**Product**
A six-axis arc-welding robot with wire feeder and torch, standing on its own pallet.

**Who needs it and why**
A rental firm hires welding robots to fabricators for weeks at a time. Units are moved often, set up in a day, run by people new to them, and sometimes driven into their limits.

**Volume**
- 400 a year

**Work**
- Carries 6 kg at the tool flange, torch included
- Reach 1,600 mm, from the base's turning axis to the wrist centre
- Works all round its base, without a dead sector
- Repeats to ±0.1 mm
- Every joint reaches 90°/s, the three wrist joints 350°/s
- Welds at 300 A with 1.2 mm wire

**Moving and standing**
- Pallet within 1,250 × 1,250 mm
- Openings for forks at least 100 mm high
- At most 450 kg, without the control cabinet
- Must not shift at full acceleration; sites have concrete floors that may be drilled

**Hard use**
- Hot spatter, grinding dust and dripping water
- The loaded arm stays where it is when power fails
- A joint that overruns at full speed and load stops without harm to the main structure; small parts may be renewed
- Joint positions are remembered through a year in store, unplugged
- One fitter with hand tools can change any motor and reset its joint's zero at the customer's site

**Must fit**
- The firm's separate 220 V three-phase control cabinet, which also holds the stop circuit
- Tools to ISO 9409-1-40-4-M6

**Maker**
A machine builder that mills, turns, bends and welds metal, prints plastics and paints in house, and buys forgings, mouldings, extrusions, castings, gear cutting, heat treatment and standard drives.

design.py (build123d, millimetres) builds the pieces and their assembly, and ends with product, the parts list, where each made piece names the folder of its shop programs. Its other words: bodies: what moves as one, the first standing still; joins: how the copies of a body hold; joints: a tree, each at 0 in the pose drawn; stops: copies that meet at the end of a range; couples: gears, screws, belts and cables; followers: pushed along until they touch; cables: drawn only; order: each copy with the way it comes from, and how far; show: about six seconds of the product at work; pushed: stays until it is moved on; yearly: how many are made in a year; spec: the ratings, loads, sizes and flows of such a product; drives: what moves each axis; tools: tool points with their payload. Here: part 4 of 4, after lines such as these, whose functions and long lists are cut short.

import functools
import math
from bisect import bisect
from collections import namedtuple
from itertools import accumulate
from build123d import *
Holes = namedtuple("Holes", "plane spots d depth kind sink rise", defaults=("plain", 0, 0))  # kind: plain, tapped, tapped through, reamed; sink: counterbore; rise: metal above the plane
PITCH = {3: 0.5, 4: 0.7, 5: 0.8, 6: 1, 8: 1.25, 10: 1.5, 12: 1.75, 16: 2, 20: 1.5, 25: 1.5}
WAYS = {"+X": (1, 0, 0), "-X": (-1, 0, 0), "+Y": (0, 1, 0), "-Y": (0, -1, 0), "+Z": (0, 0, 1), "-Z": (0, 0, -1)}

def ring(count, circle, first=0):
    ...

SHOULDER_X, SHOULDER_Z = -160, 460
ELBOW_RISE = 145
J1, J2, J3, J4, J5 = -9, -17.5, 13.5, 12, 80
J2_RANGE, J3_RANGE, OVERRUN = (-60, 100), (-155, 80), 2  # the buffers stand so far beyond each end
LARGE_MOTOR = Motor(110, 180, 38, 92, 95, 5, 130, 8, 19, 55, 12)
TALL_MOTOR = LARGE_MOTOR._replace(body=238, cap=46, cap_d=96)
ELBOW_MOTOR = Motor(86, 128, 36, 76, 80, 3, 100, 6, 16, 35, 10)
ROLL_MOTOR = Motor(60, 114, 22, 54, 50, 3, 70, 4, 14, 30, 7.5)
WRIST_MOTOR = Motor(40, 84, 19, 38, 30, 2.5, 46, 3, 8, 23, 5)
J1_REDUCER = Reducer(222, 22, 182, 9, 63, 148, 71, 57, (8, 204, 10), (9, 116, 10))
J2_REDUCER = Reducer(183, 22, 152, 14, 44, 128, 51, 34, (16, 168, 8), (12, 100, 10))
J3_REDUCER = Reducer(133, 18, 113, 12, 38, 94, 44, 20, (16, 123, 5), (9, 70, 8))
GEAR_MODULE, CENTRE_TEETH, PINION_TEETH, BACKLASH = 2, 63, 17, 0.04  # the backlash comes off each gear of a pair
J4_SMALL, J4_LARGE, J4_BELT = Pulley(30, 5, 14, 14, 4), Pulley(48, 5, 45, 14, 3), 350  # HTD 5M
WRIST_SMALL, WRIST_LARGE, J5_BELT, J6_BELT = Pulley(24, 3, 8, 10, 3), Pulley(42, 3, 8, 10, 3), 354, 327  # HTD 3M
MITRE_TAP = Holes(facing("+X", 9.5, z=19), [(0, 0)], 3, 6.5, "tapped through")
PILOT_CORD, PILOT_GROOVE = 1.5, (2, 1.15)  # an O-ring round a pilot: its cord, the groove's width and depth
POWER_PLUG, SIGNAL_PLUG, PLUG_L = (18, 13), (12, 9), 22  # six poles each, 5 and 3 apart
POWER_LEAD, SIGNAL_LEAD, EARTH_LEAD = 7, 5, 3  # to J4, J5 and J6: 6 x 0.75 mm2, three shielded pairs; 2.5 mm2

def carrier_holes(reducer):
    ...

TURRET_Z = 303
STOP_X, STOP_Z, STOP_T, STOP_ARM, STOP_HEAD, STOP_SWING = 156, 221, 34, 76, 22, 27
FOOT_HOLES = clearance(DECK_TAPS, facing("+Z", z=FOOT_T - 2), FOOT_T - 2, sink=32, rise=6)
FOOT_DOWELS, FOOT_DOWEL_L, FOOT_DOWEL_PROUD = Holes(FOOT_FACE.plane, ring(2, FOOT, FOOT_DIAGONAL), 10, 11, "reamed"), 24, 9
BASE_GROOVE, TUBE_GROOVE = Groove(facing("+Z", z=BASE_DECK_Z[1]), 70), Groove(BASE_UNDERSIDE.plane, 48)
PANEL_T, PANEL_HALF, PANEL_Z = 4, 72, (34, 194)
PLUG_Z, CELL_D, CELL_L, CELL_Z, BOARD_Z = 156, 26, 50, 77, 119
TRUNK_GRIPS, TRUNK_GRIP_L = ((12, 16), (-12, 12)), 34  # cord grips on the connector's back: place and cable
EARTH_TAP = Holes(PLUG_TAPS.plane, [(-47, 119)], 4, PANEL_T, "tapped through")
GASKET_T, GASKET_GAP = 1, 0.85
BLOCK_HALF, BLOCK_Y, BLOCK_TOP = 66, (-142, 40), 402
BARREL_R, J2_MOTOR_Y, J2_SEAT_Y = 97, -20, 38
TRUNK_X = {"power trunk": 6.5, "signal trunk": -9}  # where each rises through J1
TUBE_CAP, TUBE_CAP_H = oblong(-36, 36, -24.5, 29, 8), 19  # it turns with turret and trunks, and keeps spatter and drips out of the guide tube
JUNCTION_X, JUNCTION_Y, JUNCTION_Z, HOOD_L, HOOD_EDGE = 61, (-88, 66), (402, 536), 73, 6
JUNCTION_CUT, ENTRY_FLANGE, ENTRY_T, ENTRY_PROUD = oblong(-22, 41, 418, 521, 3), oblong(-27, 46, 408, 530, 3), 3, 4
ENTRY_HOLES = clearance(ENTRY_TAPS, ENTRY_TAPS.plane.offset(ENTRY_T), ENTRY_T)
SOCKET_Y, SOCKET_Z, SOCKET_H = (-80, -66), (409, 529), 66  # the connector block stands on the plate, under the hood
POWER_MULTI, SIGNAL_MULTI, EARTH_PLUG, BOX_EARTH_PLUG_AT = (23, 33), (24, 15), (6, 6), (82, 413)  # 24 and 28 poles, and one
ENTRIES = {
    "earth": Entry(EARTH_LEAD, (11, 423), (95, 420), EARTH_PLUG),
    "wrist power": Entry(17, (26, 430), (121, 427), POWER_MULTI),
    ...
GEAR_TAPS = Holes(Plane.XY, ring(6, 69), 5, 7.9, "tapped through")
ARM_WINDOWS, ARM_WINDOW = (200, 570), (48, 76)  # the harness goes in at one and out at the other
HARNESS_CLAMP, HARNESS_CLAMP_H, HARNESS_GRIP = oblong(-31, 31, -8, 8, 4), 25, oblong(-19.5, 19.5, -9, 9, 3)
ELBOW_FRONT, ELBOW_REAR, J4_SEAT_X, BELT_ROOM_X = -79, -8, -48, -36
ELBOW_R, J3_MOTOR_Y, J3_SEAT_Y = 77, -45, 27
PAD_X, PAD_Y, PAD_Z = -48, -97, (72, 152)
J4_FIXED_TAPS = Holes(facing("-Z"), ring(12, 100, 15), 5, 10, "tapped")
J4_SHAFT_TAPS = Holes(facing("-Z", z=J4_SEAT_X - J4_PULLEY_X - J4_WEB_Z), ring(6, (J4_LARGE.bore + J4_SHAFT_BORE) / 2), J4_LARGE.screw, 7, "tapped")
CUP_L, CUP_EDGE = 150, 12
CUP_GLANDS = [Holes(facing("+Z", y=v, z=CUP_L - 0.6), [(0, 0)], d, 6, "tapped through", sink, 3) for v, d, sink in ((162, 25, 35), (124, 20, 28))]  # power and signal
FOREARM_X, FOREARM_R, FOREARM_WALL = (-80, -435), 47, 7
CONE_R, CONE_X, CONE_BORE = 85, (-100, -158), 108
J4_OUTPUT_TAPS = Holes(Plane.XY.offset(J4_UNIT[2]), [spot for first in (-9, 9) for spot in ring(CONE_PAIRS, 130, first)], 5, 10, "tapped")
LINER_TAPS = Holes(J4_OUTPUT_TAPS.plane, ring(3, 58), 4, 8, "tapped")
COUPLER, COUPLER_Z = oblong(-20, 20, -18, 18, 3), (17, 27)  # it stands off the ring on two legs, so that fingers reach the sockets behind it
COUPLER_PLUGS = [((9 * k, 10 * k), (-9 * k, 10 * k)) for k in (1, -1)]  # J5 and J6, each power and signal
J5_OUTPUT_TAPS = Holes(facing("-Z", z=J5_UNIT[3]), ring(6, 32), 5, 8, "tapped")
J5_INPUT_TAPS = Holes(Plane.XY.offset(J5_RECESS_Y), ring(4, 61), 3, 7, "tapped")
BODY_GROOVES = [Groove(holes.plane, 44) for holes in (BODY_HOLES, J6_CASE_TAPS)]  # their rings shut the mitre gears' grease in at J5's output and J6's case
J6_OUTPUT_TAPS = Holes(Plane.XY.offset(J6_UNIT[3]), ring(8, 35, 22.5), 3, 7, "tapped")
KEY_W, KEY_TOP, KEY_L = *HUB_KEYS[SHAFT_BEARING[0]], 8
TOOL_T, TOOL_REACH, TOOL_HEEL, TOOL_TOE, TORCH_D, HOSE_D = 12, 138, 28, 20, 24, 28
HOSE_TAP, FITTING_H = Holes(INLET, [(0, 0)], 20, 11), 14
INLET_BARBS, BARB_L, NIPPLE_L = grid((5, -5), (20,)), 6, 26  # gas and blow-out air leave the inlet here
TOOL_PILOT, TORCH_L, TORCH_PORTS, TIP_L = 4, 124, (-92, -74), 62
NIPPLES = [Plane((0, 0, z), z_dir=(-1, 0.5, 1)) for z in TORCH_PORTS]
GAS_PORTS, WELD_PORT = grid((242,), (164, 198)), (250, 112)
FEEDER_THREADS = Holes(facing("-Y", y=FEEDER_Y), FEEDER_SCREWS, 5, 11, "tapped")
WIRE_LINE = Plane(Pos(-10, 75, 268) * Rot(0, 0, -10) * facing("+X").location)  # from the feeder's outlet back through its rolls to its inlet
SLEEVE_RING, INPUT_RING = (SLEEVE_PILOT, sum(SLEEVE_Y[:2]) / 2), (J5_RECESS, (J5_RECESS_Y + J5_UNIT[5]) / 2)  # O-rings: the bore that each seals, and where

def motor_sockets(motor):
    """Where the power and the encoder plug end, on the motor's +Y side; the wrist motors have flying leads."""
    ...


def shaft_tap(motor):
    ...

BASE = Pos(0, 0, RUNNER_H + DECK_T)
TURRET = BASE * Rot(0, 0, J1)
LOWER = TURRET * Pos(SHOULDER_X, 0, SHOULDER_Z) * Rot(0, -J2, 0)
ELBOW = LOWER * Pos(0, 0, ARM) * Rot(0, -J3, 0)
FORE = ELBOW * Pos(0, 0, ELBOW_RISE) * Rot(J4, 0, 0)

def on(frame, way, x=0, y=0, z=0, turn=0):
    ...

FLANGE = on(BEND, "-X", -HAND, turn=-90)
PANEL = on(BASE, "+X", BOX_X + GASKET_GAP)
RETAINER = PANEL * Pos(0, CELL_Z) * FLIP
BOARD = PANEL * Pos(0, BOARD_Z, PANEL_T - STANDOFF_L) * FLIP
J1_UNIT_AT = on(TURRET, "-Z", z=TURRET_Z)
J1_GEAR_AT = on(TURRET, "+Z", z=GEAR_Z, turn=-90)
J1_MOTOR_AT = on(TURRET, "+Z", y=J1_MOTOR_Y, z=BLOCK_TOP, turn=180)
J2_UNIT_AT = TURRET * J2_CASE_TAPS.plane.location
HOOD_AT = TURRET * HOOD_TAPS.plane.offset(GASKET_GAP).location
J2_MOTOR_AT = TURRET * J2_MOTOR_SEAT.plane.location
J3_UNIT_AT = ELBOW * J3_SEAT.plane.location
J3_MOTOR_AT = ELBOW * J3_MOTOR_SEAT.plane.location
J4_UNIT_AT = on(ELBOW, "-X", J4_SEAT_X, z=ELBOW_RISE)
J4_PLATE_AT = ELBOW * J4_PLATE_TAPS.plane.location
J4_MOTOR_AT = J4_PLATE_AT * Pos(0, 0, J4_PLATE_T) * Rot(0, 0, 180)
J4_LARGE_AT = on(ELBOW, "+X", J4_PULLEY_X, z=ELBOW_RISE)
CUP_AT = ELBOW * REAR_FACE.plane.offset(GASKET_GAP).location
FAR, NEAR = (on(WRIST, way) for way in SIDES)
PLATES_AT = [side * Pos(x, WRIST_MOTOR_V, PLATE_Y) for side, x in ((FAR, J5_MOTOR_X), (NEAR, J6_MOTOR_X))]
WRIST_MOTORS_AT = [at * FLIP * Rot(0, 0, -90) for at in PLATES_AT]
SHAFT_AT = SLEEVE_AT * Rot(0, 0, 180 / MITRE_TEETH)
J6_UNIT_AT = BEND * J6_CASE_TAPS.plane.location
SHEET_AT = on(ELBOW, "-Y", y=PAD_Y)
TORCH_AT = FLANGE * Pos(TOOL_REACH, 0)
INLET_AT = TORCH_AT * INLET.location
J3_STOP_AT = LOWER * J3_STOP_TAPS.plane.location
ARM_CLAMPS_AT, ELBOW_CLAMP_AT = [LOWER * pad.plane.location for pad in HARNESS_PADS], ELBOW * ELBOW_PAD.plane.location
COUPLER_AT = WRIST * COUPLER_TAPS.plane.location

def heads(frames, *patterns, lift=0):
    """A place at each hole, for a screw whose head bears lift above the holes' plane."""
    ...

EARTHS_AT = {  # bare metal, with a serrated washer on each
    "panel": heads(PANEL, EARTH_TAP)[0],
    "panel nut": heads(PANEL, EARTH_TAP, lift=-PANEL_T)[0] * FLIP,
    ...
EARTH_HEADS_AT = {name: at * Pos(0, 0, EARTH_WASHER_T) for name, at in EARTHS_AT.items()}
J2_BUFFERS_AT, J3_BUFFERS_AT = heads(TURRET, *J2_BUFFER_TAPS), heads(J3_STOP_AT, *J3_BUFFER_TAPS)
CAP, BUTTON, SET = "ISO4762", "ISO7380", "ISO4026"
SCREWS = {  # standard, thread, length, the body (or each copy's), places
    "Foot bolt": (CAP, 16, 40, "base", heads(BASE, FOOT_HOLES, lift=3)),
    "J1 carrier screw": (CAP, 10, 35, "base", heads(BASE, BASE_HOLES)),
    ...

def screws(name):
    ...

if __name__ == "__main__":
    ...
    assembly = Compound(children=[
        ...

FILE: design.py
        *screws("Mitre set screw"),  # Mitre set screw
        *screws("J6 case screw"),  # J6 case screw
        *screws("Flange screw"),  # Flange screw
        *screws("Tool screw"),  # Tool screw
        *screws("Clamp screw"),  # Clamp screw
    ])


# ---------------------------------------------------------------- The product

YELLOW, GREY, BLACK = "#f9b818 paint", "#555d76 paint", "#1f1d20 paint"
IRON, CAST_ALUMINIUM, ALUMINIUM, STEEL = "ductile iron", "aluminium A356", "aluminium 6061-T6", "mild steel S235"


def point(frame, x=0, y=0, z=0):
    return list((frame * Pos(x, y, z)).position)


def way(frame, x=0, y=0, z=1):
    return list((Vector(point(frame, x, y, z)) - frame.position).normalized())


def threads(*patterns):
    return [{"male": False, "d": h.d, "pitch": PITCH[h.d], "from": point(at), "to": point(at, z=-h.depth)} for h in patterns for at in heads(Pos(), h)]


def thread(d, pitch, length, male=True):
    return [{"male": male, "d": d, "pitch": pitch, "from": [0, 0, 0], "to": [0, 0, -length if male else length]}]


def made(material, finish, *names):
    return {name: {"folder": name.lower().replace(" ", "_"), "material": material, "finish": finish} for name in names}


def bought(what, finish="steel", grams=None, **more):
    return {"bought": what, "finish": finish, **({"grams": grams} if grams else {}), **more}


def numbered(name, count=None):
    return [f"{name}-{k + 1}" for k in range(count or len(SCREWS[name][4]))]


def named(names):
    return [name if name.rpartition("-")[2].isdigit() or name[0] == "@" else f"{name}-1" for name in names.split(", ")]


def link(name, pieces):
    """A body's pieces with its screws."""
    return {name: named(pieces) + [copy for screw, (*_, owner, _) in SCREWS.items() for k, copy in enumerate(numbered(screw)) if name == (owner[k] if isinstance(owner, list) else owner)]}


def hinge(name, fixed, moves, frame, limits=None, pose=0, **more):
    return {"name": name, "type": "hinge", "on": fixed, "moves": moves, "at": point(frame), "axis": way(frame), **({"range": [end - pose for end in limits]} if limits else {}), **more}


def geared(follows, drive, between, **how):
    return {"follows": follows, "drive": drive, "between": named(between), **how}


def put(names, frame=None, travel=0, towards=(0, 0, 1)):
    """A step of assembly; a negative travel comes from the frame's other side."""
    return {"put": named(names), **({"from": way(frame, *(math.copysign(1, travel) * c for c in towards)), "travel": abs(travel)} if frame else {})}


def drive_in(name, first=0, last=None):
    """The steps for a set of screws, one for each direction."""
    steps = {}
    for copy, at in list(zip(numbered(name), SCREWS[name][4]))[first:last]:
        steps.setdefault(tuple(round(c, 3) for c in way(at)), {"put": [], "from": way(at), "travel": SCREWS[name][2] + 12})["put"].append(copy)
    return list(steps.values())


def one_by_one(name):
    """The steps for screws that stand round a tube."""
    return [{"put": [copy], "from": way(at), "travel": 70} for copy, at in zip(numbered(name), SCREWS[name][4])]


def earth_washer(name, travel=20):
    return put(f"Earth washer-{list(EARTHS_AT).index(name) + 1}", EARTHS_AT[name], travel)


def group(name, *steps):
    return {"group": name, "steps": list(steps)}


def lead(d, finish, *legs):
    """A cable through legs of (body, frame, points); a point is x, y, z and its direction."""
    return {"d": d, "finish": finish, "through": [[on_body, point(frame, *p[:3]), way(frame, *p[3:])] for on_body, frame, points in legs for p in points]}


def plug(on_body, frame, motor, k):
    return on_body, frame, [(*motor_sockets(motor)[k], 0, -1, 0)]


SERVO = "AC servo motor 220 V {} with 24 V brake and absolute encoder"
J1_SERVO, J2_SERVO = SERVO.format("1.8 kW 6 N m, frame 110"), SERVO.format("1.5 kW 4.8 N m, frame 110")
J3_SERVO, J4_SERVO, WRIST_SERVO = SERVO.format("750 W 2.4 N m 5000 rpm, frame 90"), SERVO.format("400 W 1.27 N m 6000 rpm, frame 60"), SERVO.format("100 W 0.32 N m 6500 rpm, frame 40")
RV1, RV2, RV3 = "hollow cycloidal reducer RV-50C, 32.54:1", "cycloidal reducer RV-60N, 161:1", "cycloidal reducer RV-25N, 137:1"
HD4, HD5, HD6 = "hollow strain wave unit size 32, 50:1", "strain wave unit size 20, 50:1", "flat strain wave unit size 17, 50:1"
J1_RATIO, J2_RATIO, J3_RATIO, WAVE_RATIO = 32.54, 161, 137, 50

ORDER = [
    put("Deck"),
    put("Runner-1, Runner-2, Runner-3", BASE, -50),
    put("Foot dowel-1, Foot dowel-2", BASE, 30),
    group(
        "J1 unit",
        put("J1 reducer case, J1 reducer carrier, J1 reducer input"),
        put("J1 O-ring", J1_UNIT_AT, -30),
        put("Centre gear", TURRET, 30),
        *drive_in("Centre gear screw"),
        put("Gear bearing inner, Gear bearing outer", TURRET, 30),
    ),
    group(
        "panel",
        put("Connector panel"),
        put("Standoff-1, Standoff-2", PANEL, 20),
        put("Battery board", BOARD, 20),
        *drive_in("Board screw"),
        put("Encoder cell-1", RETAINER, 30),
        put("Encoder cell-2", RETAINER, 30),
        put("Cell pad", RETAINER, 30),
        put("Cell end pad-1, Cell end pad-2", RETAINER, 30),
        put("Cell retainer", RETAINER, 40),
        *drive_in("Retainer screw"),
        put("Base connector", PANEL, 30),
        *drive_in("Connector screw"),
        earth_washer("panel"),
        *drive_in("Earth screw"),
        earth_washer("panel nut"),
        put("Earth nut", PANEL, -20),
    ),
    group(
        "swivel",
        put("Turret"),
        put("@J1 unit", J1_UNIT_AT, 80),
        *drive_in("J1 case screw"),
        put("Guard ring", BASE, -90),
        put("Large face ring-1", BASE, -20),
        put("Pedestal", BASE, -90),
        *drive_in("J1 carrier screw"),
        *drive_in("Guard screw"),
        put("Small face ring-1", BASE, -230),
        put("Guide tube", BASE, -420),
        *drive_in("Guide tube screw"),
        put("Tube bush-1", BASE, -240),
        earth_washer("pedestal", 230),
        *drive_in("Pedestal earth screw"),
        *drive_in("Drain plug"),
        put("Foot seal", BASE, -20),
    ),
    put("@swivel", BASE, 100),
    *[{"put": [copy], "path": [[0, 0, lift], [*spot, 0]]} for name, lift in (("Foot washer", 20), ("Foot bolt", 52)) for copy, spot in zip(numbered(name, 4), FOOT_HOLES.spots)],
    put("J1 stop", PANEL, 60),
    put("Stop pivot", PANEL, 120),
    put("Panel gasket", PANEL, 20),
    put("@panel", PANEL, 60),
    *drive_in("Panel screw"),
    put("Tube seal, J1 seal", TURRET, 30),
    put("Tube bush-2", TURRET, 30),
    put("Tube cap", TURRET, 30),
    *drive_in("Tube cap screw"),
    *[put(f"J2 buffer-{k + 1}", at, 20) for k, at in enumerate(J2_BUFFERS_AT)],
    put("J2 seal", J2_MOTOR_AT, 30),
    group("J2 unit", put("J2 reducer case, J2 reducer carrier"), put("J2 O-ring", J2_UNIT_AT, -30)),
    put("@J2 unit", J2_UNIT_AT, 90),
    *drive_in("J2 case screw"),
    group("J1 drive", put("J1 motor, J1 rotor"), put("J1 pinion", J1_MOTOR_AT, -60), put("Gear washer-1", J1_MOTOR_AT, -20), *drive_in("J1 pinion screw")),
    put("@J1 drive", J1_MOTOR_AT, 100),
    *drive_in("J1 motor screw"),
    group("J2 drive", put("J2 motor, J2 rotor"), put("J2 input gear", J2_MOTOR_AT, -60), put("Gear washer-2", J2_MOTOR_AT, -20), *drive_in("J2 gear screw")),
    put("@J2 drive", J2_MOTOR_AT, 110),
    *drive_in("J2 motor screw"),
    *drive_in("Turret grease plug"),
    earth_washer("turret"),
    *drive_in("Turret earth screw"),
    group("plate", put("Junction plate"), earth_washer("box"), *drive_in("Box earth screw"), earth_washer("box nut"), put("Earth nut-2", HOOD_AT, 20)),
    put("@plate", HOOD_AT, 40),
    *drive_in("Junction screw"),
    put("Cable entry", HOOD_AT, 40),
    *drive_in("Entry screw"),
    put("Connector block", HOOD_AT, 40),
    *drive_in("Block screw"),
    put("Junction gasket", HOOD_AT, 80),
    group("hood", put("Junction hood"), earth_washer("hood", 80), *drive_in("Hood earth screw")),
    put("@hood", HOOD_AT, 80),
    *drive_in("Hood screw"),
    group("arm", put("Lower arm"), put("Large face ring-2, Small face ring-2", J2_UNIT_AT, -20), put("Lower grommet, Upper grommet", J2_UNIT_AT, 30)),
    put("@arm", J2_UNIT_AT, 40),
    *drive_in("J2 carrier screw"),
    put("J3 stop dowel-1, J3 stop dowel-2", J3_STOP_AT, 30),
    group("J3 stop", put("J3 stop"), *[put(f"J3 buffer-{k + 1}", at, 20) for k, at in enumerate(J3_BUFFERS_AT)]),
    put("@J3 stop", J3_STOP_AT, 30),
    *drive_in("J3 stop screw"),
    group("J3 unit", put("J3 reducer case, J3 reducer carrier"), put("J3 O-ring", J3_UNIT_AT, -30)),
    group("elbow", put("Elbow housing"), put("J3 seal", J3_MOTOR_AT, 30), put("@J3 unit", J3_UNIT_AT, 80), *drive_in("J3 case screw")),
    put("@elbow", J3_UNIT_AT, -60),
    *drive_in("J3 carrier screw"),
    group("J3 drive", put("J3 motor, J3 rotor"), put("J3 input gear", J3_MOTOR_AT, -50), put("J3 gear washer", J3_MOTOR_AT, -20), *drive_in("J3 gear screw")),
    put("@J3 drive", J3_MOTOR_AT, 110),
    *drive_in("J3 motor screw"),
    *drive_in("Elbow grease plug"),
    *drive_in("Arm grease plug"),
    put("Harness clamp-1, Harness clamp-2, Harness clamp-3", J2_UNIT_AT, 30),
    *drive_in("Harness screw"),
    *drive_in("Elbow clamp screw"),
    earth_washer("arm"),
    *drive_in("Arm earth screw"),
    earth_washer("elbow"),
    *drive_in("Elbow earth screw"),
    put("J4 reducer case, J4 reducer output, J4 wave generator", J4_UNIT_AT, 90),
    *drive_in("J4 case screw"),
    put("J4 driven pulley", J4_LARGE_AT, 40),
    *drive_in("J4 pulley screw"),
    put("J4 belt", J4_LARGE_AT, 40),
    group("J4 drive", put("J4 motor plate"), put("J4 motor, J4 rotor", J4_PLATE_AT, 40), *drive_in("J4 motor screw"), put("J4 motor pulley", J4_PLATE_AT, -40), *drive_in("J4 set screw")),
    put("@J4 drive", J4_PLATE_AT, 40),
    *drive_in("J4 plate screw"),
    put("J4 liner", J4_UNIT_AT, 110),
    *drive_in("Liner screw"),
    group("forearm", put("Forearm"), put("Collar dowel", J4_UNIT_AT, 20)),
    put("@forearm", J4_UNIT_AT, 40),
    *one_by_one("Forearm screw"),
    group(
        "J6 unit",
        put("J6 reducer case, J6 reducer output, J6 wave generator"),
        put("Mitre spacer", J6_UNIT_AT, -30),
        put("Mitre shim-2", J6_UNIT_AT, -30),
        put("Shaft key-3", J6_UNIT_AT, 40, WAYS["+X"]),
        put("Mitre gear-2", J6_UNIT_AT, -30),
        *drive_in("Mitre set screw", 1),
    ),
    group(
        "bevel drive",
        put("Bevel shaft"),
        put("Shaft bearing inner-2, Shaft bearing outer-2", NEAR, -50),
        put("Bearing spacer", NEAR, -40),
        put("Bevel sleeve", NEAR, -60),
        put("Shaft bearing inner-1, Shaft bearing outer-1", NEAR, -30),
        put("Mitre shim-1", NEAR, -30),
        put("Shaft key-1", SHAFT_AT, 40, WAYS["+X"]),
        put("Mitre gear-1", NEAR, -30),
        *drive_in("Mitre set screw", 0, 1),
        put("Bevel seal", NEAR, 30),
        put("Sleeve O-ring", NEAR, -30),
        put("Fork bearing inner, Fork bearing outer", NEAR, 40),
    ),
    group(
        "J5 shaft",
        put("J5 input shaft"),
        put("Input bearing inner, Input bearing outer", FAR, 30),
        put("Shaft key-4", FAR, 20, WAYS["+X"]),
        put("J5 wave generator", FAR, -30),
        put("Pilot bearing inner, Pilot bearing outer", FAR, -20),
    ),
    group("J5 housing", put("J5 input housing"), put("J5 seal", FAR, 20), put("J5 O-ring", FAR, 20)),
    *[
        group(f"J{5 + k} drive", put(f"Wrist motor plate-{k + 1}"), put(f"Wrist motor-{k + 1}, Wrist rotor-{k + 1}", at, -30), *drive_in("Wrist motor screw", 4 * k, 4 * k + 4))
        for k, at in enumerate(PLATES_AT)
    ],
    group(
        "wrist",
        put("Wrist housing"),
        put("Wrist body", J6_UNIT_AT, 120),
        put("Wrist face ring-1", FAR, 40),
        put("J5 reducer case, J5 reducer output", FAR, 50),
        *drive_in("J5 case screw"),
        *drive_in("J5 output screw"),
        put("Wrist face ring-2", J6_UNIT_AT, 20),
        put("@J6 unit", J6_UNIT_AT, 70),
        *drive_in("J6 case screw"),
        put("@bevel drive", NEAR, 60),
        put("Fork retainer", NEAR, 30),
        *drive_in("Sleeve screw"),
        *drive_in("Wrist grease plug"),
        put("@J5 shaft", FAR, 50),
        put("@J5 housing", FAR, 30),
        *drive_in("J5 input screw"),
        put("Shaft key-5", FAR, 10, WAYS["+X"]),
        put("Shaft key-2", SHAFT_AT, 10, WAYS["+X"]),
        put("Wrist pulley-3", NEAR, 30),
        put("J5 driven pulley", FAR, 30),
        *drive_in("Pulley set screw", 2),
        put("@J5 drive", FAR, 130),
        put("@J6 drive", NEAR, 130),
        *drive_in("Wrist plate screw"),
        put("J5 belt", FAR, 20),
        put("J6 belt", NEAR, 20),
        put("Wrist pulley-1", FAR, 20),
        put("Wrist pulley-2", NEAR, 20),
        *drive_in("Pulley set screw", 0, 2),
        put("Wrist coupler", COUPLER_AT, 60),
        *drive_in("Coupler screw"),
        earth_washer("wrist", 30),
        *drive_in("Wrist earth screw"),
        put("Tool flange", FLANGE, 20),
        *drive_in("Flange screw"),
    ),
    put("@wrist", J4_UNIT_AT, 40),
    *one_by_one("Collar screw"),
    put("Cover gasket-1", FAR, 40),
    put("Cover gasket-2", NEAR, 40),
    put("Belt cover-1", FAR, 40),
    put("Belt cover-2", NEAR, 40),
    *drive_in("Belt cover screw"),
    put("Cover plug-1, Pale cover plug-1", FAR, 20),
    put("Cover plug-2, Pale cover plug-2", NEAR, 20),
    *drive_in("Blanking screw"),
    put("Rear gasket", CUP_AT, 140),
    put("Rear cover", CUP_AT, 140),
    *drive_in("Rear cover screw"),
    put("Power gland, Harness gland", CUP_AT, 20),
    group(  # it comes off as one, by two screws, to free the rear cover
        "feeder",
        put("Feeder panel"),
        put(", ".join(numbered("Feeder bush", 4)), SHEET_AT, 20),
        put("Feeder insulator", SHEET_AT, -20),
        put("Wire feeder", SHEET_AT, -40),
        *drive_in("Feeder screw"),
        put("Gas union-1, Gas union-2, Weld socket", SHEET_AT, 30),
        put("Gas union nut-1, Gas union nut-2, Weld socket nut", SHEET_AT, -20),
    ),
    put("@feeder", CUP_AT, 180),
    *drive_in("Feeder panel screw"),
    group("bracket", put("Tool bracket"), put("Tool rib", FLANGE, 20)),
    put("Tool dowel", FLANGE, 20),
    put("@bracket", FLANGE, 30),
    *drive_in("Tool screw"),
    put("Torch", FLANGE, -140),
    put("Hose fitting", INLET_AT, 20),
    put("Contact tube", FLANGE, 20),
    *drive_in("Clamp screw"),
]


def from_block(name, *points):
    """From a cable's plug under the hood, out through its grommet, and on."""
    (y, z), (x, plug_z), inside = *ENTRIES[name][1:3], ENTRY_HOLES.plane.origin.X
    return "turret", TURRET, [(x, SOCKET_Y[1] + PLUG_L, plug_z, 0, 1, 0), (x, y + inside - x, plug_z, 0, 1, 0), (inside, y, z, -1, 0, 0), (JUNCTION_X - ENTRY_PROUD, y, z, -1, 0, 0), *points]


def trunk(name, finish, r, grip):
    """Through the cap, down the guide tube, and once round the pedestal at radius r: this slack takes J1's twist"""
    x = TRUNK_X[name]
    coil = [(x, 0, 196, 0, 0, -1), (x - 22, 70 - r, 126, -0.4, -0.4, -1), (x, -r, 36, 1, -0.2, -0.5), (r, 0, 20, 0, 1, 0), (0, r, 24, -1, 0, 0.1), (-r, 0, 60, 0, -1, 0.4), (0, -r, 120, 1, 0, 0.4)]
    return lead(ENTRIES[name].d, finish, from_block(name, (x, 0, BLOCK_TOP + TUBE_CAP_H, 0, 0, -1)), ("base", BASE, coil), ("base", PANEL, [(grip, PLUG_Z, PANEL_T - TRUNK_GRIP_L, 0, 0, 1)]))


def through_clamp(on_body, frame, name):
    k, up = ABREAST[name]
    return on_body, frame, [(k, v, HARNESS_CLAMP_H / 2 + up, 0, -1, 0) for v in (8, -8)]


def round_j2(name):
    """From the connector block in a loop under the shoulder to the lower arm's first clamp."""
    k, up = ABREAST[name]
    return (
        from_block(name, (1.4 * up, 76 + up, 442 + 1.2 * k, -0.1, 1, -0.1), (up - 50, 160 + up, 388 + 1.3 * k, -1, 0.8, -0.9), (-140, 180 + up, 356 + k, -1, 0, 0)),
        ("lower arm", LOWER, [(k - 36, 180 + up, -36, 0.1, 0, 1)]),
        through_clamp("lower arm", ARM_CLAMPS_AT[0], name),
    )


def up_the_arm(name):
    """On through the lower arm, and in a loop outside J3's hub to the elbow's clamp."""
    k, up = ABREAST[name]
    return (
        ("lower arm", LOWER, [(k, 150 + up, ARM_WINDOWS[0] + 4 + up / 2, 0, -0.65, 0.75), (k, 116 + up, 300, 0, 0, 1), (k, 104 + up, 480, 0, 0, 1), (k, 120 + up, ARM_WINDOWS[1] - 4 - up / 2, 0, 0.5, 0.85)]),
        through_clamp("lower arm", ARM_CLAMPS_AT[1], name),
        ("elbow", ELBOW, [(14 + 1.7 * k, 172 + 1.7 * up, 0, -0.1, -0.1, 1)]),
        through_clamp("elbow", ELBOW_CLAMP_AT, name),
    )


def to_the_elbow(name, finish, *points):
    """From the last clamp it goes over the rear cover to the side away from the arm."""
    return lead(ENTRIES[name].d, finish, *round_j2(name), *up_the_arm(name), ("elbow", ELBOW, points))


def into_gland(k):
    return [(GLAND_X + x, 0, GLAND_Z[k], -1, 0, 0) for x in (24, -8)]


def from_gland(k, y, z, *points):
    return "elbow", ELBOW, [(GLAND_X - 8, y, GLAND_Z[k] + z, -1, 0, 0), *points]


def through_j4(k, start, spot):
    """From a gland through J4's liner, and once round inside the forearm: this slack takes J4's twist, and lets the wrist come off far enough to reach its plugs"""
    u, v = spot
    coil = [(-216 - 36 * n, y + 0.8 * u, z + 0.8 * v, -24, -z, y) for n, (y, z) in enumerate(ring(4, 46))]
    return from_gland(k, *start, (-10, 0.45 * u, ELBOW_RISE + 0.45 * v, -1, 0, 0)), ("forearm", FORE, [(CONE_X[0] - 10, 0.45 * u, 0.45 * v, -1, 0, 0), *coil])


def at_earth(on_body, name, *towards):
    return on_body, EARTH_HEADS_AT[name], [(0, 0, 4, *towards)]


GLAND_X, GLAND_Z = ELBOW_REAR + GASKET_GAP + CUP_L, [gland.plane.origin.Y for gland in CUP_GLANDS]
ABREAST = {"earth": (-17.5, -7), "wrist power": (-10.5, 0), "J3 signal": (1, -6), "wrist signal": (4, 3), "feeder": (11, -5), "J3 power": (14.5, 3)}  # how the harness lies in its clamps
POWER, SIGNAL, SHEATH, EARTH, GAS = "#e8762c rubber", "#5fae86 rubber", "#55555c rubber", "#9bb02c rubber", "#8fc1e8 rubber"
WRIST_LEADS = (POWER_LEAD, POWER), (SIGNAL_LEAD, SIGNAL)
HOSE_TOP = (-7, 159, 315)

# Rails, all from the cabinet through the base connector:
#   220 V three-phase from six servo drives: J1 6 A (13 at peak torque), J2 6 A (15), J3 3 A (7), J4 2.6 A (7.8), J5 and J6 1 A (2.5) each.
#   Earth, 2.5 mm2, to screws of its own in panel, pedestal, junction plate, hood, turret, lower arm, elbow housing and wrist housing, and in the power cables to each motor; ring terminals are left off
#   24 V, 3 A, from the safety relay's brake outputs to the six brakes, in the power cables; 24 V, 4 A, to the feeder and its gas valve.
#   5 V, 1 A, to the six encoders, in the signal cables; 3.6 V, 0.3 mA, from two cells through the battery board keeps their count.
# The two-channel stop buttons are on cabinet and pendant: they cut the drives and the brakes' 24 V.
# Two trunks rise through J1 to the connector block. It feeds J1, J2, J3 and the feeder directly, and J4, J5 and J6 by two sleeves that end behind the rear cover's glands:
#   one holds their three power leads, 3.5 A/mm2 at J4's rating, and the wrist's earth, the other their three encoder leads.
# The welding current, 350 A, comes from its own source to the panel's socket, and goes through feeder and hose to the torch, all insulated from the arm.
CABLES = [
    trunk("power trunk", POWER, 78, TRUNK_GRIPS[0][0]),
    trunk("signal trunk", SIGNAL, 96, TRUNK_GRIPS[1][0]),
    lead(EARTH_LEAD, EARTH, ("base", PANEL, [(-27, PLUG_Z, -12, 0, 0, -1), (-37, 138, -32, -0.5, -1, 0), (*EARTH_TAP.spots[0], -7.5, 0, 0, 1)])),
    lead(EARTH_LEAD, EARTH, ("base", PANEL, [(*EARTH_TAP.spots[0], -7.5, 0, -0.3, -1), (-38, 62, -90, 0.2, 0, -1), (-22, 120, -132, 0.1, 1, -0.1)]), at_earth("base", "pedestal", -0.5, -0.3, -1)),  # long enough to take the panel off for the cells
    lead(EARTH_LEAD, EARTH, ("turret", TURRET, [(BOX_EARTH_PLUG_AT[0], y, BOX_EARTH_PLUG_AT[1], 0, 1, 0) for y in (SOCKET_Y[1] + PLUG_L, 26)]), at_earth("turret", "box nut", 1, 0.1, -0.6)),
    lead(EARTH_LEAD, EARTH, at_earth("turret", "box nut", 0, 1, 0.4), ("turret", TURRET, [(76, 54, 505, 0, 0, 1), (98, 54, 505, 0, 0, -1), (98, 54, 430, 0, 0, -1), (120, 52, 430, 0, -0.1, 1)]), at_earth("turret", "hood", -0.3, -1, -0.3)),  # long enough to lift the hood off
    lead(EARTH_LEAD, EARTH, at_earth("turret", "box", -0.5, 0.2, 1), at_earth("turret", "turret", 0, -1, -0.4)),
    lead(EARTH_LEAD, EARTH, *round_j2("earth"), at_earth("lower arm", "arm", -1, -0.2, -0.1)),
    lead(EARTH_LEAD, EARTH, at_earth("lower arm", "arm", 1, -0.3, 0.5), ("lower arm", ARM_CLAMPS_AT[0], [(-20, -41, 0, 0.3, -1, -0.8)]), *up_the_arm("earth"), at_earth("elbow", "elbow", -1, 0, -0.3)),
    lead(3, "black rubber", ("base", PANEL, [(10, BOARD_Z, -8, 0, 0, -1), (20, 132, -30, 0.5, 1, 0), (28, PLUG_Z - 8, -12, 0, 0, 1)])),  # cells' rail into the signal trunk
    *[lead(2.5, "red rubber", ("base", PANEL, [(k * CELL_D / 2, CELL_Z + CELL_L / 2, -22, 0, 1, 0), (k * 18, BOARD_Z, -8, 0, 0, 1)])) for k in (-1, 1)],  # twin leads of the cells
    lead(8, POWER, from_block("J1 power", (-30, -5, 515, -1, 0, 0.2), (-76, -55, 510, 0, -1, -0.6), (-74, -112, 442, 0.2, -0.9, -0.6), (-38, -166, 456, 0.6, -0.3, 0.7), (-6, -184, 540, 0.2, -0.2, 1), (0, -193, 584, 0, 0, 1)), plug("turret", J1_MOTOR_AT, TALL_MOTOR, 0)),
    lead(6, SIGNAL, from_block("J1 signal", (-32, -16, 530, -1, 0, 0.3), (-84, -58, 526, -0.2, -1, -0.6), (-86, -108, 466, 0.1, -0.9, -0.6), (-56, -160, 486, 0.4, -0.2, 0.9), (-4, -192, 630, 0.2, 0, 1)), plug("turret", J1_MOTOR_AT, TALL_MOTOR, 1)),
    lead(8, POWER, from_block("J2 power", (-40, 19, 540, -1, 0, 0.6), (-130, -46, 578, -0.7, -0.7, 0), (SHOULDER_X, -140, 578, 0, -1, 0)), plug("turret", J2_MOTOR_AT, LARGE_MOTOR, 0)),
    lead(6, SIGNAL, from_block("J2 signal", (-36, 7, 544, -1, 0, 0.6), (-116, -52, 582, -0.6, -0.8, 0), (SHOULDER_X + 16, -190, 566, -0.3, -1, -0.5)), plug("turret", J2_MOTOR_AT, LARGE_MOTOR, 1)),
    to_the_elbow("wrist power", SHEATH, (5, 57, 257, 0.2, -1.3, 1.1), (9, -10, 283, 0, -1, -0.1), (10, -78, 216, 0.1, -0.1, -1), (60, -81, 122, 0.7, 0, -0.7), (GLAND_X + 24, -80, 92, 1, 0, 0), (GLAND_X + 77, -40, 127, 0, 1, 0.9), *into_gland(0)),
    to_the_elbow("wrist signal", SHEATH, (21, 61, 254, 0.1, -1, 1), (24, -10, 282, 0, -1, -0.1), (25, -70, 216, 0.1, 0, -1), (70, -66, 116, 0.7, 0, -0.7), (GLAND_X + 24, -65, 86, 1, 0, 0), (GLAND_X + 62, -32, 105, 0, 1, 0.6), *into_gland(1)),
    to_the_elbow("J3 power", "black rubber", (34, 59, 252, 0.2, -0.6, 1.1), (37, -11, 279, 0, -1, 0.1), (31, -60, 221, 0, 0.1, -1), (30, -61, 100, 0, -0.1, -1), (22, -101, 56, -0.2, -1, -0.1), (4, -138, 57, -0.4, -1, 0)),
    to_the_elbow("J3 signal", "black rubber", (16, 52, 250, 0.2, -0.6, 1), (18, -10, 273, 0, -1, 0), (18, -61, 220, 0, 0, -1), (20, -58, 100, 0.1, 0, -1), (30, -104, 48, 0, -1, 0), (4, -182, 49, -0.5, -1, 0)),
    to_the_elbow("feeder", "black rubber", (28, 54, 248, 0.2, -0.5, 1), (33, -12, 272, 0.3, -1.1, -0.1), (41, -66, 231, -0.1, -0.3, -1), (58, -76, 200, 1, 0, -0.4)),
    lead(POWER_LEAD, POWER, from_gland(0, 0, 4, (72, -8, 162, -1, 0, 0)), plug("elbow", J4_MOTOR_AT, ROLL_MOTOR, 0)),
    lead(SIGNAL_LEAD, SIGNAL, from_gland(1, 0, 3, (88, 18, 150, -1, 0, 1)), plug("elbow", J4_MOTOR_AT, ROLL_MOTOR, 1)),
    *[
        lead(d, finish, *through_j4(k, (math.copysign(d / 2, spots[k][0]), -0.3 * d, (50, spots[k][0] * (0.45 + k), ELBOW_RISE + 8 - 12 * k + 0.3 * spots[k][1], -1, 0, 0.4 * k - 0.15)), spots[k]), ("forearm", COUPLER_AT, [(*spots[k], COUPLER_Z[1] + PLUG_L, 0, 0, -1)]))
        for spots in COUPLER_PLUGS
        for k, (d, finish) in enumerate(WRIST_LEADS)
    ],
    lead(EARTH_LEAD, EARTH, *through_j4(0, (6, 3, (50, 11, 155, -1, 0, -0.2)), (19, 2)), ("forearm", COUPLER_AT, [(28, -4, COUPLER_Z[1] + 37, 0.5, 0.3, -1)]), at_earth("forearm", "wrist", 0, 0, -1)),
    *[  # the wrist motors' own leads
        lead(d, finish, ("forearm", COUPLER_AT, [(*spots[k], COUPLER_Z[0] - PLUG_L, 0, 0, -1)]), plug("forearm", at, WRIST_MOTOR, k))
        for spots, at in zip(COUPLER_PLUGS, WRIST_MOTORS_AT)
        for k, (d, finish) in enumerate(WRIST_LEADS)
    ],
    *[lead(8, GAS, ("elbow", ELBOW, [(x, PAD_Y + 12, z, 0, 1, 0), (200, -50, low, -1, 0, -0.2), (end + 32, -64, low - 14, -1, -0.1, 0), (end, -66, 182, 0, 0, 1)])) for (x, z), low, end in zip(GAS_PORTS, (156, 168), (96, 112))],  # gas and blow-out air
    lead(14, "black rubber", ("elbow", ELBOW, [(WELD_PORT[0], PAD_Y + 12, WELD_PORT[1], 0, 1, 0), (240, -20, 118, -0.3, 1, 0.2), (200, 34, 182, -0.2, 0, 1)])),  # welding current, 50 mm2

    lead(  # torch hose: wire, gas and welding current; it slides through its tie, and its loop pays out as the wrist turns
        HOSE_D,
        "#4b4b5c rubber",
        ("elbow", ELBOW * WIRE_LINE.location, [(0, 0, 0, 0, 0, -1)]),
        ("elbow", ELBOW, [(-86, 182, 120, 0.8, 1, -0.6), (25, 279, 238, -0.2, -0.2, 1), (*HOSE_TOP, 0, -1, -0.1), (-77, 10, 271, -0.9, -1, -0.8), (-218, -68, 211, -1, -0.3, -0.2)]),
        ("forearm", FORE, [(-445, -49, 61, -1, -0.1, 0), (-553, -105, 85, -1, -0.6, 0.4), (-663, -113, 92, -1, 0.5, -0.3)]),
        ("flange", INLET_AT, [(0, 0, FITTING_H, 0, 0, -1)]),
    ),
    *[lead(5, finish, ("flange", INLET_AT, [(*barb, BARB_L, 0, 0, 1)]), ("flange", TORCH_AT * nipple.location, [(0, 0, NIPPLE_L, 0, 0, -1)])) for barb, nipple, finish in zip(INLET_BARBS, NIPPLES, ("black rubber", GAS))],  # blow-out air and gas
    lead(2.5, "black plastic", ("forearm", FORE, [(-470, 0, -50, 0, -1, 0), (-466, -58, 0, 0.1, -0.2, 1), (-450, -66, 62, 0.1, 0.1, 1), (-446, -44, 76, 0, 1, -0.3), (-458, 24, 58, -0.2, 1, -0.5), (-464, 57, 22, -0.1, 0.4, -1), (-470, 0, -50, 0, -1, 0)])),  # the hose's tie
    lead(2.5, "black plastic", ("elbow", on(ELBOW, "+Y", *HOSE_TOP), [(u, v, 0, -v, u, 0) for u, v in (ring(4, HOSE_D + 2.5) * 2)[:5]])),  # the tie on its loop
]

product = {
    "name": "Six-axis welding robot",
    "yearly": 400,
    "pieces": {
        **made(STEEL, "#3b3636 paint", "Deck"),
        **made(STEEL, BLACK, "Runner", "Junction plate", "J3 stop"),
        **made(STEEL, GREY, "Guard ring", "J1 stop", "Connector panel"),
        **made(STEEL, "zinc steel", "J4 motor plate", "Wrist motor plate", "Fork retainer", "Guide tube"),
        **made("steel DC01", "zinc steel", "Cell retainer"),
        **made("aluminium 5052-H32", "aluminium", "Feeder panel"),
        **made("cast iron", GREY, "Pedestal"),
        **made(IRON, YELLOW, "Turret", "Lower arm"),
        **made(CAST_ALUMINIUM, YELLOW, "Elbow housing", "Rear cover", "Forearm", "Wrist housing", "Belt cover", "Wrist body"),
        **made(CAST_ALUMINIUM, BLACK, "Junction hood"),
        **made(ALUMINIUM, "aluminium", "J4 driven pulley", "J4 motor pulley", "J5 driven pulley", "Wrist pulley", "J5 input housing", "Tool bracket", "Tool rib"),
        **made("case-hardening steel 16MnCr5", "steel", "J1 pinion"),
        **made("alloy steel 42CrMo4", "steel", "Centre gear", "Bevel shaft", "J5 input shaft"),
        **made("steel C45", "blackened steel", "Bevel sleeve", "Bearing spacer", "Mitre spacer", "Tool flange"),
        **made("acetal (POM)", "white plastic", "J4 liner"),
        **made("acetal (POM)", "black plastic", "Tube cap"),
        **made("rubber NBR", "black rubber", "Panel gasket", "Junction gasket", "Rear gasket", "Cover gasket"),
        **made("phenolic laminate", "#7a4a28 plastic", "Feeder insulator"),
        **made("foam", "black foam", "Cell pad", "Cell end pad"),
        **made("FR4", "green plastic", "Battery board"),
        **{name: bought(f"{standard} M{d}x{length}", "zinc steel" if name == "Foot bolt" or "earth" in name.lower() or standard == BUTTON else "blackened steel") for name, (standard, d, length, *_) in SCREWS.items()},
        "Foot washer": bought("ISO7089 M16", "zinc steel"),
        "Standoff": bought("STANDOFF M3x10", "zinc steel"),
        "Tool dowel": bought("ISO2338 6x14"),
        "Foot dowel": bought(f"ISO2338 {FOOT_DOWELS.d}x{FOOT_DOWEL_L}"),
        "Collar dowel": bought("ISO2338 5x16"),
        "J3 stop dowel": bought("ISO2338 8x20"),
        "Shaft key": bought(f"parallel key DIN 6885 A {KEY_W} x {KEY_W} x {KEY_L}", material="steel C45"),
        "Mitre shim": bought("shim ring 8 x 12, picked from 0.1 to 0.5 thick to set the mesh", material="spring steel"),
        "Earth washer": bought("serrated lock washer DIN 6798 A 4.3", "zinc steel", material="spring steel"),
        "Feeder bush": bought("insulating shoulder bush for M5", "black plastic", material="PA6-GF30"),
        "Tube bush": bought("conduit end bush for a bore of 36", "black plastic", material="PA6"),
        "Foot seal": bought("self-adhesive closed-cell foam strip 8 x 8, 785 long", "black foam", material="foam"),  # squeezed to 5
        "J2 buffer": bought("polyurethane buffer 40 x 40, 95 Shore A, with M8 steel stud", "#d9a233 rubber", 85, threads=thread(8, PITCH[8], 12)),
        "J3 buffer": bought("polyurethane buffer 30 x 30, 95 Shore A, with M8 steel stud", "#e6d9b0 rubber", 40, threads=thread(8, PITCH[8], 12)),  # 21 cm3: it takes an overrun's 70 J at 37 % of its height
        "Stop pivot": bought("shoulder screw ISO 7379 20 x 60, M16", "blackened steel", threads=thread(16, PITCH[16], 22)),
        "Base connector": bought("modular connector size 10 B with hood and cord grips, 250 V: 6 poles 16 A, 17 poles 10 A, 25 signal poles and earth", "#d9dbe0 paint", 420),
        "Cable entry": bought("split cable entry frame IP65 with gasket and twelve strain-relief grommets", "black plastic", 100),
        "Connector block": bought("distribution block with keyed, latched motor and encoder plugs, 250 V 16 A", "black plastic", 240),
        "Wrist coupler": bought("panel coupler with keyed, latched six-pole plugs for two motors, 250 V 9 A, and their encoders", "black plastic", 45),
        "Encoder cell": bought("lithium cell ER26500 3.6 V with lead and plug", "#1565b0 plastic", 55),
        "J1 motor": bought(J1_SERVO, BLACK, 7800),
        "J1 rotor": bought(J1_SERVO, grams=2600, threads=threads(shaft_tap(TALL_MOTOR))),
        "J2 motor": bought(J2_SERVO, BLACK, 6300),
        "J2 rotor": bought(J2_SERVO, grams=2100, threads=threads(shaft_tap(LARGE_MOTOR))),
        "J3 motor": bought(J3_SERVO, BLACK, 2900),
        "J3 rotor": bought(J3_SERVO, grams=900, threads=threads(shaft_tap(ELBOW_MOTOR))),
        "J4 motor": bought(J4_SERVO, BLACK, 1350),
        "J4 rotor": bought(J4_SERVO, grams=400),
        "Wrist motor": bought(WRIST_SERVO, BLACK, 500),
        "Wrist rotor": bought(WRIST_SERVO, grams=130),
        "J1 reducer case": bought(RV1, grams=6200),
        "J1 reducer carrier": bought(RV1, grams=8400, threads=threads(carrier_holes(J1_REDUCER))),
        "J1 reducer input": bought(RV1, grams=700, threads=threads(GEAR_TAPS)),
        "J2 reducer case": bought(RV2, YELLOW, 3300),
        "J2 reducer carrier": bought(RV2, grams=5600, threads=threads(carrier_holes(J2_REDUCER))),
        "J2 input gear": bought(RV2, grams=340),
        "J3 reducer case": bought(RV3, YELLOW, 1300),
        "J3 reducer carrier": bought(RV3, grams=2500, threads=threads(carrier_holes(J3_REDUCER))),
        "J3 input gear": bought(RV3, grams=180),
        "J4 reducer case": bought(HD4, grams=1300, threads=threads(J4_FIXED_TAPS)),
        "J4 reducer output": bought(HD4, grams=1300, threads=threads(J4_OUTPUT_TAPS, LINER_TAPS)),
        "J4 wave generator": bought(HD4, grams=500, threads=threads(J4_SHAFT_TAPS)),
        "J5 reducer case": bought(HD5, grams=560, threads=threads(J5_INPUT_TAPS)),
        "J5 reducer output": bought(HD5, grams=300, threads=threads(J5_OUTPUT_TAPS)),
        "J5 wave generator": bought(HD5, grams=120),
        "J6 reducer case": bought(HD6, "blackened steel", 300),
        "J6 reducer output": bought(HD6, grams=170, threads=threads(J6_OUTPUT_TAPS)),
        "J6 wave generator": bought(HD6, grams=80),
        "Mitre gear": bought("mitre gear module 1, 24 teeth, bore 8, hardened", material="steel C45", threads=threads(MITRE_TAP._replace(depth=5.5))),
        "J4 belt": bought(f"toothed belt HTD {J4_BELT}-5M-12", "black rubber", material="rubber"),
        "J5 belt": bought(f"toothed belt HTD {J5_BELT}-3M-9", "black rubber", material="rubber"),
        "J6 belt": bought(f"toothed belt HTD {J6_BELT}-3M-9", "black rubber", material="rubber"),
        **{f"Fork bearing {part}": bought("ball bearing 6811-2RS C3, 55 x 72 x 9", grams=42) for part in ("inner", "outer")},
        **{f"{name} bearing {part}": bought(f"BEARING {size}") for name, size in (("Pilot", 688), ("Input", 6900)) for part in ("inner", "outer")},
        **{f"Gear bearing {part}": bought("ball bearing 6910, 50 x 72 x 12", grams=65) for part in ("inner", "outer")},
        **{f"Shaft bearing {part}": bought("BEARING 608") for part in ("inner", "outer")},
        **{f"J{k + 1} O-ring": bought(f"ORING {reducer.spigot - 4}x2", "black rubber", material="rubber NBR") for k, reducer in enumerate((J1_REDUCER, J2_REDUCER, J3_REDUCER))},
        **{name: bought(f"lip seal {size} x 7", "black rubber", material="rubber FKM") for name, size in (("Tube seal", "42 x 55"), ("J1 seal", "40 x 55"), ("J2 seal", "32 x 47"), ("J3 seal", "28 x 42"))},
        "Bevel seal": bought("lip seal 12 x 22 x 4", "black rubber", material="rubber FKM"),
        "J5 seal": bought("lip seal 10 x 17 x 3", "black rubber", material="rubber FKM"),
        **{f"{name} O-ring": bought(f"ORING {d - 2 * PILOT_CORD:g}x{PILOT_CORD}", "black rubber", material="rubber NBR") for name, (d, _) in (("Sleeve", SLEEVE_RING), ("J5", INPUT_RING))},
        "Harness clamp": bought("split cable clamp with rubber cord grip, 39 x 18", "black plastic", 22),
        **{f"{size} face ring": bought(f"ORING {groove.d - 2}x2", "black rubber", material="rubber NBR") for size, groove in (("Large", BASE_GROOVE), ("Small", TUBE_GROOVE), ("Wrist", BODY_GROOVES[0]))},
        **{name: bought(f"sealing washer DIN 7603 A {size} x 1", "copper", material="copper") for name, size in (("Gear washer", "6 x 10"), ("J3 gear washer", "5 x 9"))},
        **{f"{end} grommet": bought(f"edge grommet strip, cut to the {end.lower()} window", "black rubber", material="rubber EPDM") for end in ("Lower", "Upper")},
        "Earth nut": bought("ISO4032 M4", "zinc steel"),
        "Cover plug": bought("blanking plug 10", "black rubber", material="rubber NBR"),
        "Pale cover plug": bought("blanking plug 10", "#ead58a rubber", material="rubber NBR"),
        "Harness gland": bought("cable gland M20 x 1.5 for 10 to 14", "black plastic", 12, threads=thread(20, 1.5, 8)),
        "Power gland": bought("cable gland M25 x 1.5 for 13 to 18", "black plastic", 18, threads=thread(25, 1.5, 8)),
        "Hose fitting": bought("brass connector M20 x 1.5 with insulating boot, crimped to the 50 mm2 coaxial torch cable", "#4b4b5c plastic", 60, threads=thread(20, 1.5, 10)),
        "Wire feeder": bought("four-roll wire feeder 24 V 80 W with encoder, gas valve and insulated outlet tube", "aluminium", 2600, threads=threads(FEEDER_THREADS)),
        "Torch": bought("machine torch 350 A with 30 degree cable inlet, insulating sleeve and hose package", "#f2f0ea plastic", 420, threads=threads(HOSE_TAP, Holes(Plane.XY.offset(TORCH_L), [(0, 0)], 6, 10))),
        "Contact tube": bought("narrow-gap gas nozzle with contact tube, M6, for 1.2 wire", "blackened steel", 18, threads=thread(6, 1, 8)),
        "Gas union": bought("bulkhead union M12 x 1 for 8 tube", "white plastic", 12, threads=thread(12, 1, 12)),
        "Gas union nut": bought("lock nut M12 x 1", "brass", 4, threads=thread(12, 1, 4, False)),
        "Weld socket": bought("insulated panel socket M25 x 1.5 for the welding lead, 400 A", "chrome", 110, threads=thread(25, 1.5, 12)),
        "Weld socket nut": bought("lock nut M25 x 1.5", "brass", 12, threads=thread(25, 1.5, 5, False)),
    },
    "bodies": {
        **link("base", "Deck, Pedestal, J1 reducer carrier"),
        **link("stop", "J1 stop"),
        **link("turret", "Turret, J1 reducer case, J1 O-ring, Tube seal, Tube cap, J1 seal, J2 seal, J1 motor, J2 motor, Junction plate, Junction gasket, Junction hood, Earth washer-5, Earth washer-6, Earth washer-7, Earth washer-8, Earth nut-2, Cable entry, Connector block, J2 reducer case, J2 O-ring, Gear bearing outer, J2 buffer-1, J2 buffer-2"),
        **link("J1 input", "J1 reducer input, Centre gear, Gear bearing inner"),
        **link("J1 rotor", "J1 rotor, J1 pinion, Gear washer-1"),
        **link("J2 rotor", "J2 rotor, J2 input gear, Gear washer-2"),
        **link("lower arm", "Lower arm, J2 reducer carrier, J3 reducer carrier, J3 stop, J3 stop dowel-1, J3 stop dowel-2, J3 buffer-1, J3 buffer-2, Earth washer-4, Large face ring-2, Small face ring-2, Lower grommet, Upper grommet, Harness clamp-1, Harness clamp-2"),
        **link("elbow", "Elbow housing, J3 reducer case, J3 O-ring, J3 seal, J3 motor, J4 reducer case, J4 belt, J4 motor plate, J4 motor, Rear gasket, Rear cover, Power gland, Harness gland, Earth washer-9, Harness clamp-3, Feeder panel, Feeder insulator, Feeder bush-1, Feeder bush-2, Feeder bush-3, Feeder bush-4, Wire feeder, Gas union-1, Gas union-2, Gas union nut-1, Gas union nut-2, Weld socket, Weld socket nut"),
        **link("J3 rotor", "J3 rotor, J3 input gear, J3 gear washer"),
        **link("J4 input", "J4 wave generator, J4 driven pulley"),
        **link("J4 rotor", "J4 rotor, J4 motor pulley"),
        **link("forearm", "Forearm, J4 reducer output, J4 liner, Collar dowel, Wrist housing, Wrist coupler, Earth washer-10, Cover gasket-1, Cover gasket-2, Belt cover-1, Belt cover-2, Cover plug-1, Cover plug-2, Pale cover plug-1, Pale cover plug-2, Wrist motor plate-1, Wrist motor plate-2, Wrist motor-1, Wrist motor-2, J5 belt, J6 belt, J5 reducer case, J5 input housing, J5 O-ring, J5 seal, Input bearing outer, Fork bearing outer"),
        **link("J5 input", "J5 input shaft, J5 wave generator, Pilot bearing inner, Input bearing inner, Shaft key-4, Shaft key-5, J5 driven pulley"),
        **link("J5 rotor", "Wrist rotor-1, Wrist pulley-1"),
        **link("J6 rotor", "Wrist rotor-2, Wrist pulley-2"),
        **link("wrist", "Wrist body, Wrist face ring-1, Wrist face ring-2, J5 reducer output, Pilot bearing outer, Bevel sleeve, Sleeve O-ring, Bevel seal, Fork bearing inner, Fork retainer, Shaft bearing outer-1, Shaft bearing outer-2, J6 reducer case"),
        **link("bevel shaft", "Bevel shaft, Shaft bearing inner-1, Shaft bearing inner-2, Mitre gear-1, Mitre shim-1, Shaft key-1, Shaft key-2, Bearing spacer, Wrist pulley-3"),
        **link("J6 input", "J6 wave generator, Mitre gear-2, Mitre shim-2, Mitre spacer, Shaft key-3"),
        **link("flange", "Tool flange, J6 reducer output, Tool dowel, Tool bracket, Tool rib, Torch, Contact tube, Hose fitting"),
    },
    "joins": [
        *[["Deck-1", runner, "weld"] for runner in numbered("Runner", 3)],  # MAG fillets
        ["Tool bracket-1", "Tool rib-1", "weld"],  # TIG fillets
        *[[standoff, "Connector panel-1", "press"] for standoff in numbered("Standoff", 2)],
        *[[seal, "Turret-1", "press"] for seal in named("Tube seal, J1 seal, J2 seal")],
        ["J3 seal-1", "Elbow housing-1", "press"],
        ["Foot seal-1", "Pedestal-1", "glue"],  # self-adhesive
        *[[pad, "Cell retainer-1", "glue"] for pad in ("Cell pad-1", "Cell end pad-1", "Cell end pad-2")],
        ["Fork bearing inner-1", "Bevel sleeve-1", "press"],
        *[[hub, "J5 input shaft-1", "press"] for hub in named("Pilot bearing inner, J5 wave generator, Input bearing inner")],
        ["J5 seal-1", "J5 input housing-1", "press"],
        *[[inner, "Bevel shaft-1", "press"] for inner in numbered("Shaft bearing inner", 2)],
        *[[grommet, "Lower arm-1", "glue"] for grommet in named("Lower grommet, Upper grommet")],
        ["Tool dowel-1", "Tool flange-1", "press"],  # m6 in H7, between two blind holes
        ["Collar dowel-1", "Forearm-1", "press"],
        *[[dowel, "Deck-1", "press"] for dowel in numbered("Foot dowel", 2)],
        *[[bush, "Guide tube-1", "press"] for bush in numbered("Tube bush", 2)],
        ["Gear bearing inner-1", "Centre gear-1", "press"],
        ["Bevel seal-1", "Bevel sleeve-1", "press"],
        *[[dowel, "Lower arm-1", "press"] for dowel in numbered("J3 stop dowel", 2)],
        ["Torch-1", "Tool bracket-1", "clamp"],
    ],
    "joints": [
        hinge("J1", "base", "turret", on(TURRET, "+Z", z=TURRET_Z - 30), (-180, 180), J1),
        hinge("J2", "turret", "lower arm", on(LOWER, "-Y", y=J2_SEAT_Y + 20), J2_RANGE, J2),  # the elbow would meet the deck at 118, and its front corners at 104 with the forearm folded under
        hinge("J3", "lower arm", "elbow", on(ELBOW, "-Y", y=J3_SEAT_Y + 16), J3_RANGE, J3),
        hinge("J4", "elbow", "forearm", on(FORE, "+X", FOREARM_X[0]), (-170, 170), J4),
        hinge("J5", "forearm", "wrist", NEAR, (-120, 120), J5),
        hinge("J6", "wrist", "flange", FLANGE, (-360, 360)),  # the bare flange's range; torch and hose allow less at large angles of J5
        hinge("stop", "base", "stop", on(BASE, "+X", STOP_X, z=STOP_Z), (-STOP_SWING, STOP_SWING), STOP_SWING, holds_by="load"),  # only the dog moves it, and it stays on the heel that it last fell on
        hinge("J1 input", "turret", "J1 input", J1_GEAR_AT),
        hinge("J1 rotor", "turret", "J1 rotor", J1_MOTOR_AT),
        hinge("J2 rotor", "turret", "J2 rotor", J2_MOTOR_AT),
        hinge("J3 rotor", "elbow", "J3 rotor", J3_MOTOR_AT),
        hinge("J4 input", "elbow", "J4 input", J4_LARGE_AT),
        hinge("J4 rotor", "elbow", "J4 rotor", J4_MOTOR_AT),
        hinge("J5 input", "forearm", "J5 input", FAR),
        hinge("J5 rotor", "forearm", "J5 rotor", PLATES_AT[0]),
        hinge("J6 input", "wrist", "J6 input", J6_UNIT_AT),
        hinge("bevel shaft", "wrist", "bevel shaft", SHAFT_AT),
        hinge("J6 rotor", "forearm", "J6 rotor", PLATES_AT[1]),
    ],
    "stops": [{"joint": "stop", "at": end, "between": named("J1 stop, Pedestal")} for end in (0, -2 * STOP_SWING)],
    "followers": [{"joint": "stop", "between": ["J1 stop-1", "Turret-1"], "pushed": True}],
    "couples": [
        geared("J1 input", "J1", "J1 reducer input, J1 reducer carrier", ratio=-J1_RATIO, unit=True),
        geared("J1 rotor", "J1 input", "J1 pinion, Centre gear", ratio=-CENTRE_TEETH / PINION_TEETH),
        geared("J2 rotor", "J2", "J2 input gear, J2 reducer carrier", ratio=J2_RATIO, unit=True),
        geared("J3 rotor", "J3", "J3 input gear, J3 reducer carrier", ratio=-J3_RATIO, unit=True),
        geared("J4 input", "J4", "J4 wave generator, J4 reducer output", ratio=-WAVE_RATIO, unit=True),
        geared("J4 rotor", "J4 input", "J4 motor pulley, J4 driven pulley", belt="J4 belt-1"),
        geared("J5 input", "J5", "J5 wave generator, J5 reducer output", ratio=WAVE_RATIO, unit=True),
        geared("J5 rotor", "J5 input", "Wrist pulley-1, J5 driven pulley", belt="J5 belt-1"),
        geared("J6 input", "J6", "J6 wave generator, J6 reducer output", ratio=-WAVE_RATIO, unit=True),
        geared("bevel shaft", "J6 input", "Mitre gear-1, Mitre gear-2", ratio=-1),
        geared("J6 rotor", "bevel shaft", "Wrist pulley-2, Wrist pulley-3", belt="J6 belt-1"),  # the rotor also turns once with each turn of J5
    ],
    "drives": [  # the lesser of motor x ratio x 0.8 and the reducer's rating; J4's sealed unit first takes 1 N m at its input
        {"joint": "J1", "by": named("J1 motor, J1 rotor"), "rated": 490, "peak": 1225, "speed": 150, "brake": True},
        {"joint": "J2", "by": named("J2 motor, J2 rotor"), "rated": 600, "peak": 1500, "speed": 110, "brake": True},
        {"joint": "J3", "by": named("J3 motor, J3 rotor"), "rated": 245, "peak": 612, "speed": 210, "brake": True},
        {"joint": "J4", "by": named("J4 motor, J4 rotor"), "rated": 40, "peak": 120, "speed": 440, "brake": True},
        {"joint": "J5", "by": named("Wrist motor-1, Wrist rotor-1"), "rated": 22, "peak": 56, "speed": 430, "brake": True},
        {"joint": "J6", "by": named("Wrist motor-2, Wrist rotor-2"), "rated": 11, "peak": 23, "speed": 630, "brake": True, "with": "J5"},
    ],
    "tools": [{"on": "Tool flange-1", "at": point(FLANGE), "payload_kg": 6}],
    "cables": CABLES,
    "order": ORDER,
    "show": [
        {"move": {"J1": -15, "J2": 45, "J3": 15, "J4": -12, "J5": -42, "J6": -25}, "seconds": 1.5},
        {"move": {"J1": 35, "J6": 25}, "seconds": 1.8, "steady": True},
        {"move": {"J1": 60, "J2": 30, "J3": 5, "J4": 60, "J5": -125, "J6": -70}, "seconds": 1.5},
        {"move": {"J1": 0, "J2": 0, "J3": 0, "J4": 0, "J5": 0, "J6": 0}, "seconds": 1.5},
    ],
    "spec": {"grams": 171500 + 191000 + 5000, "volts": 220, "mates": [["Tool flange-1", "PCD 40"]]},
}
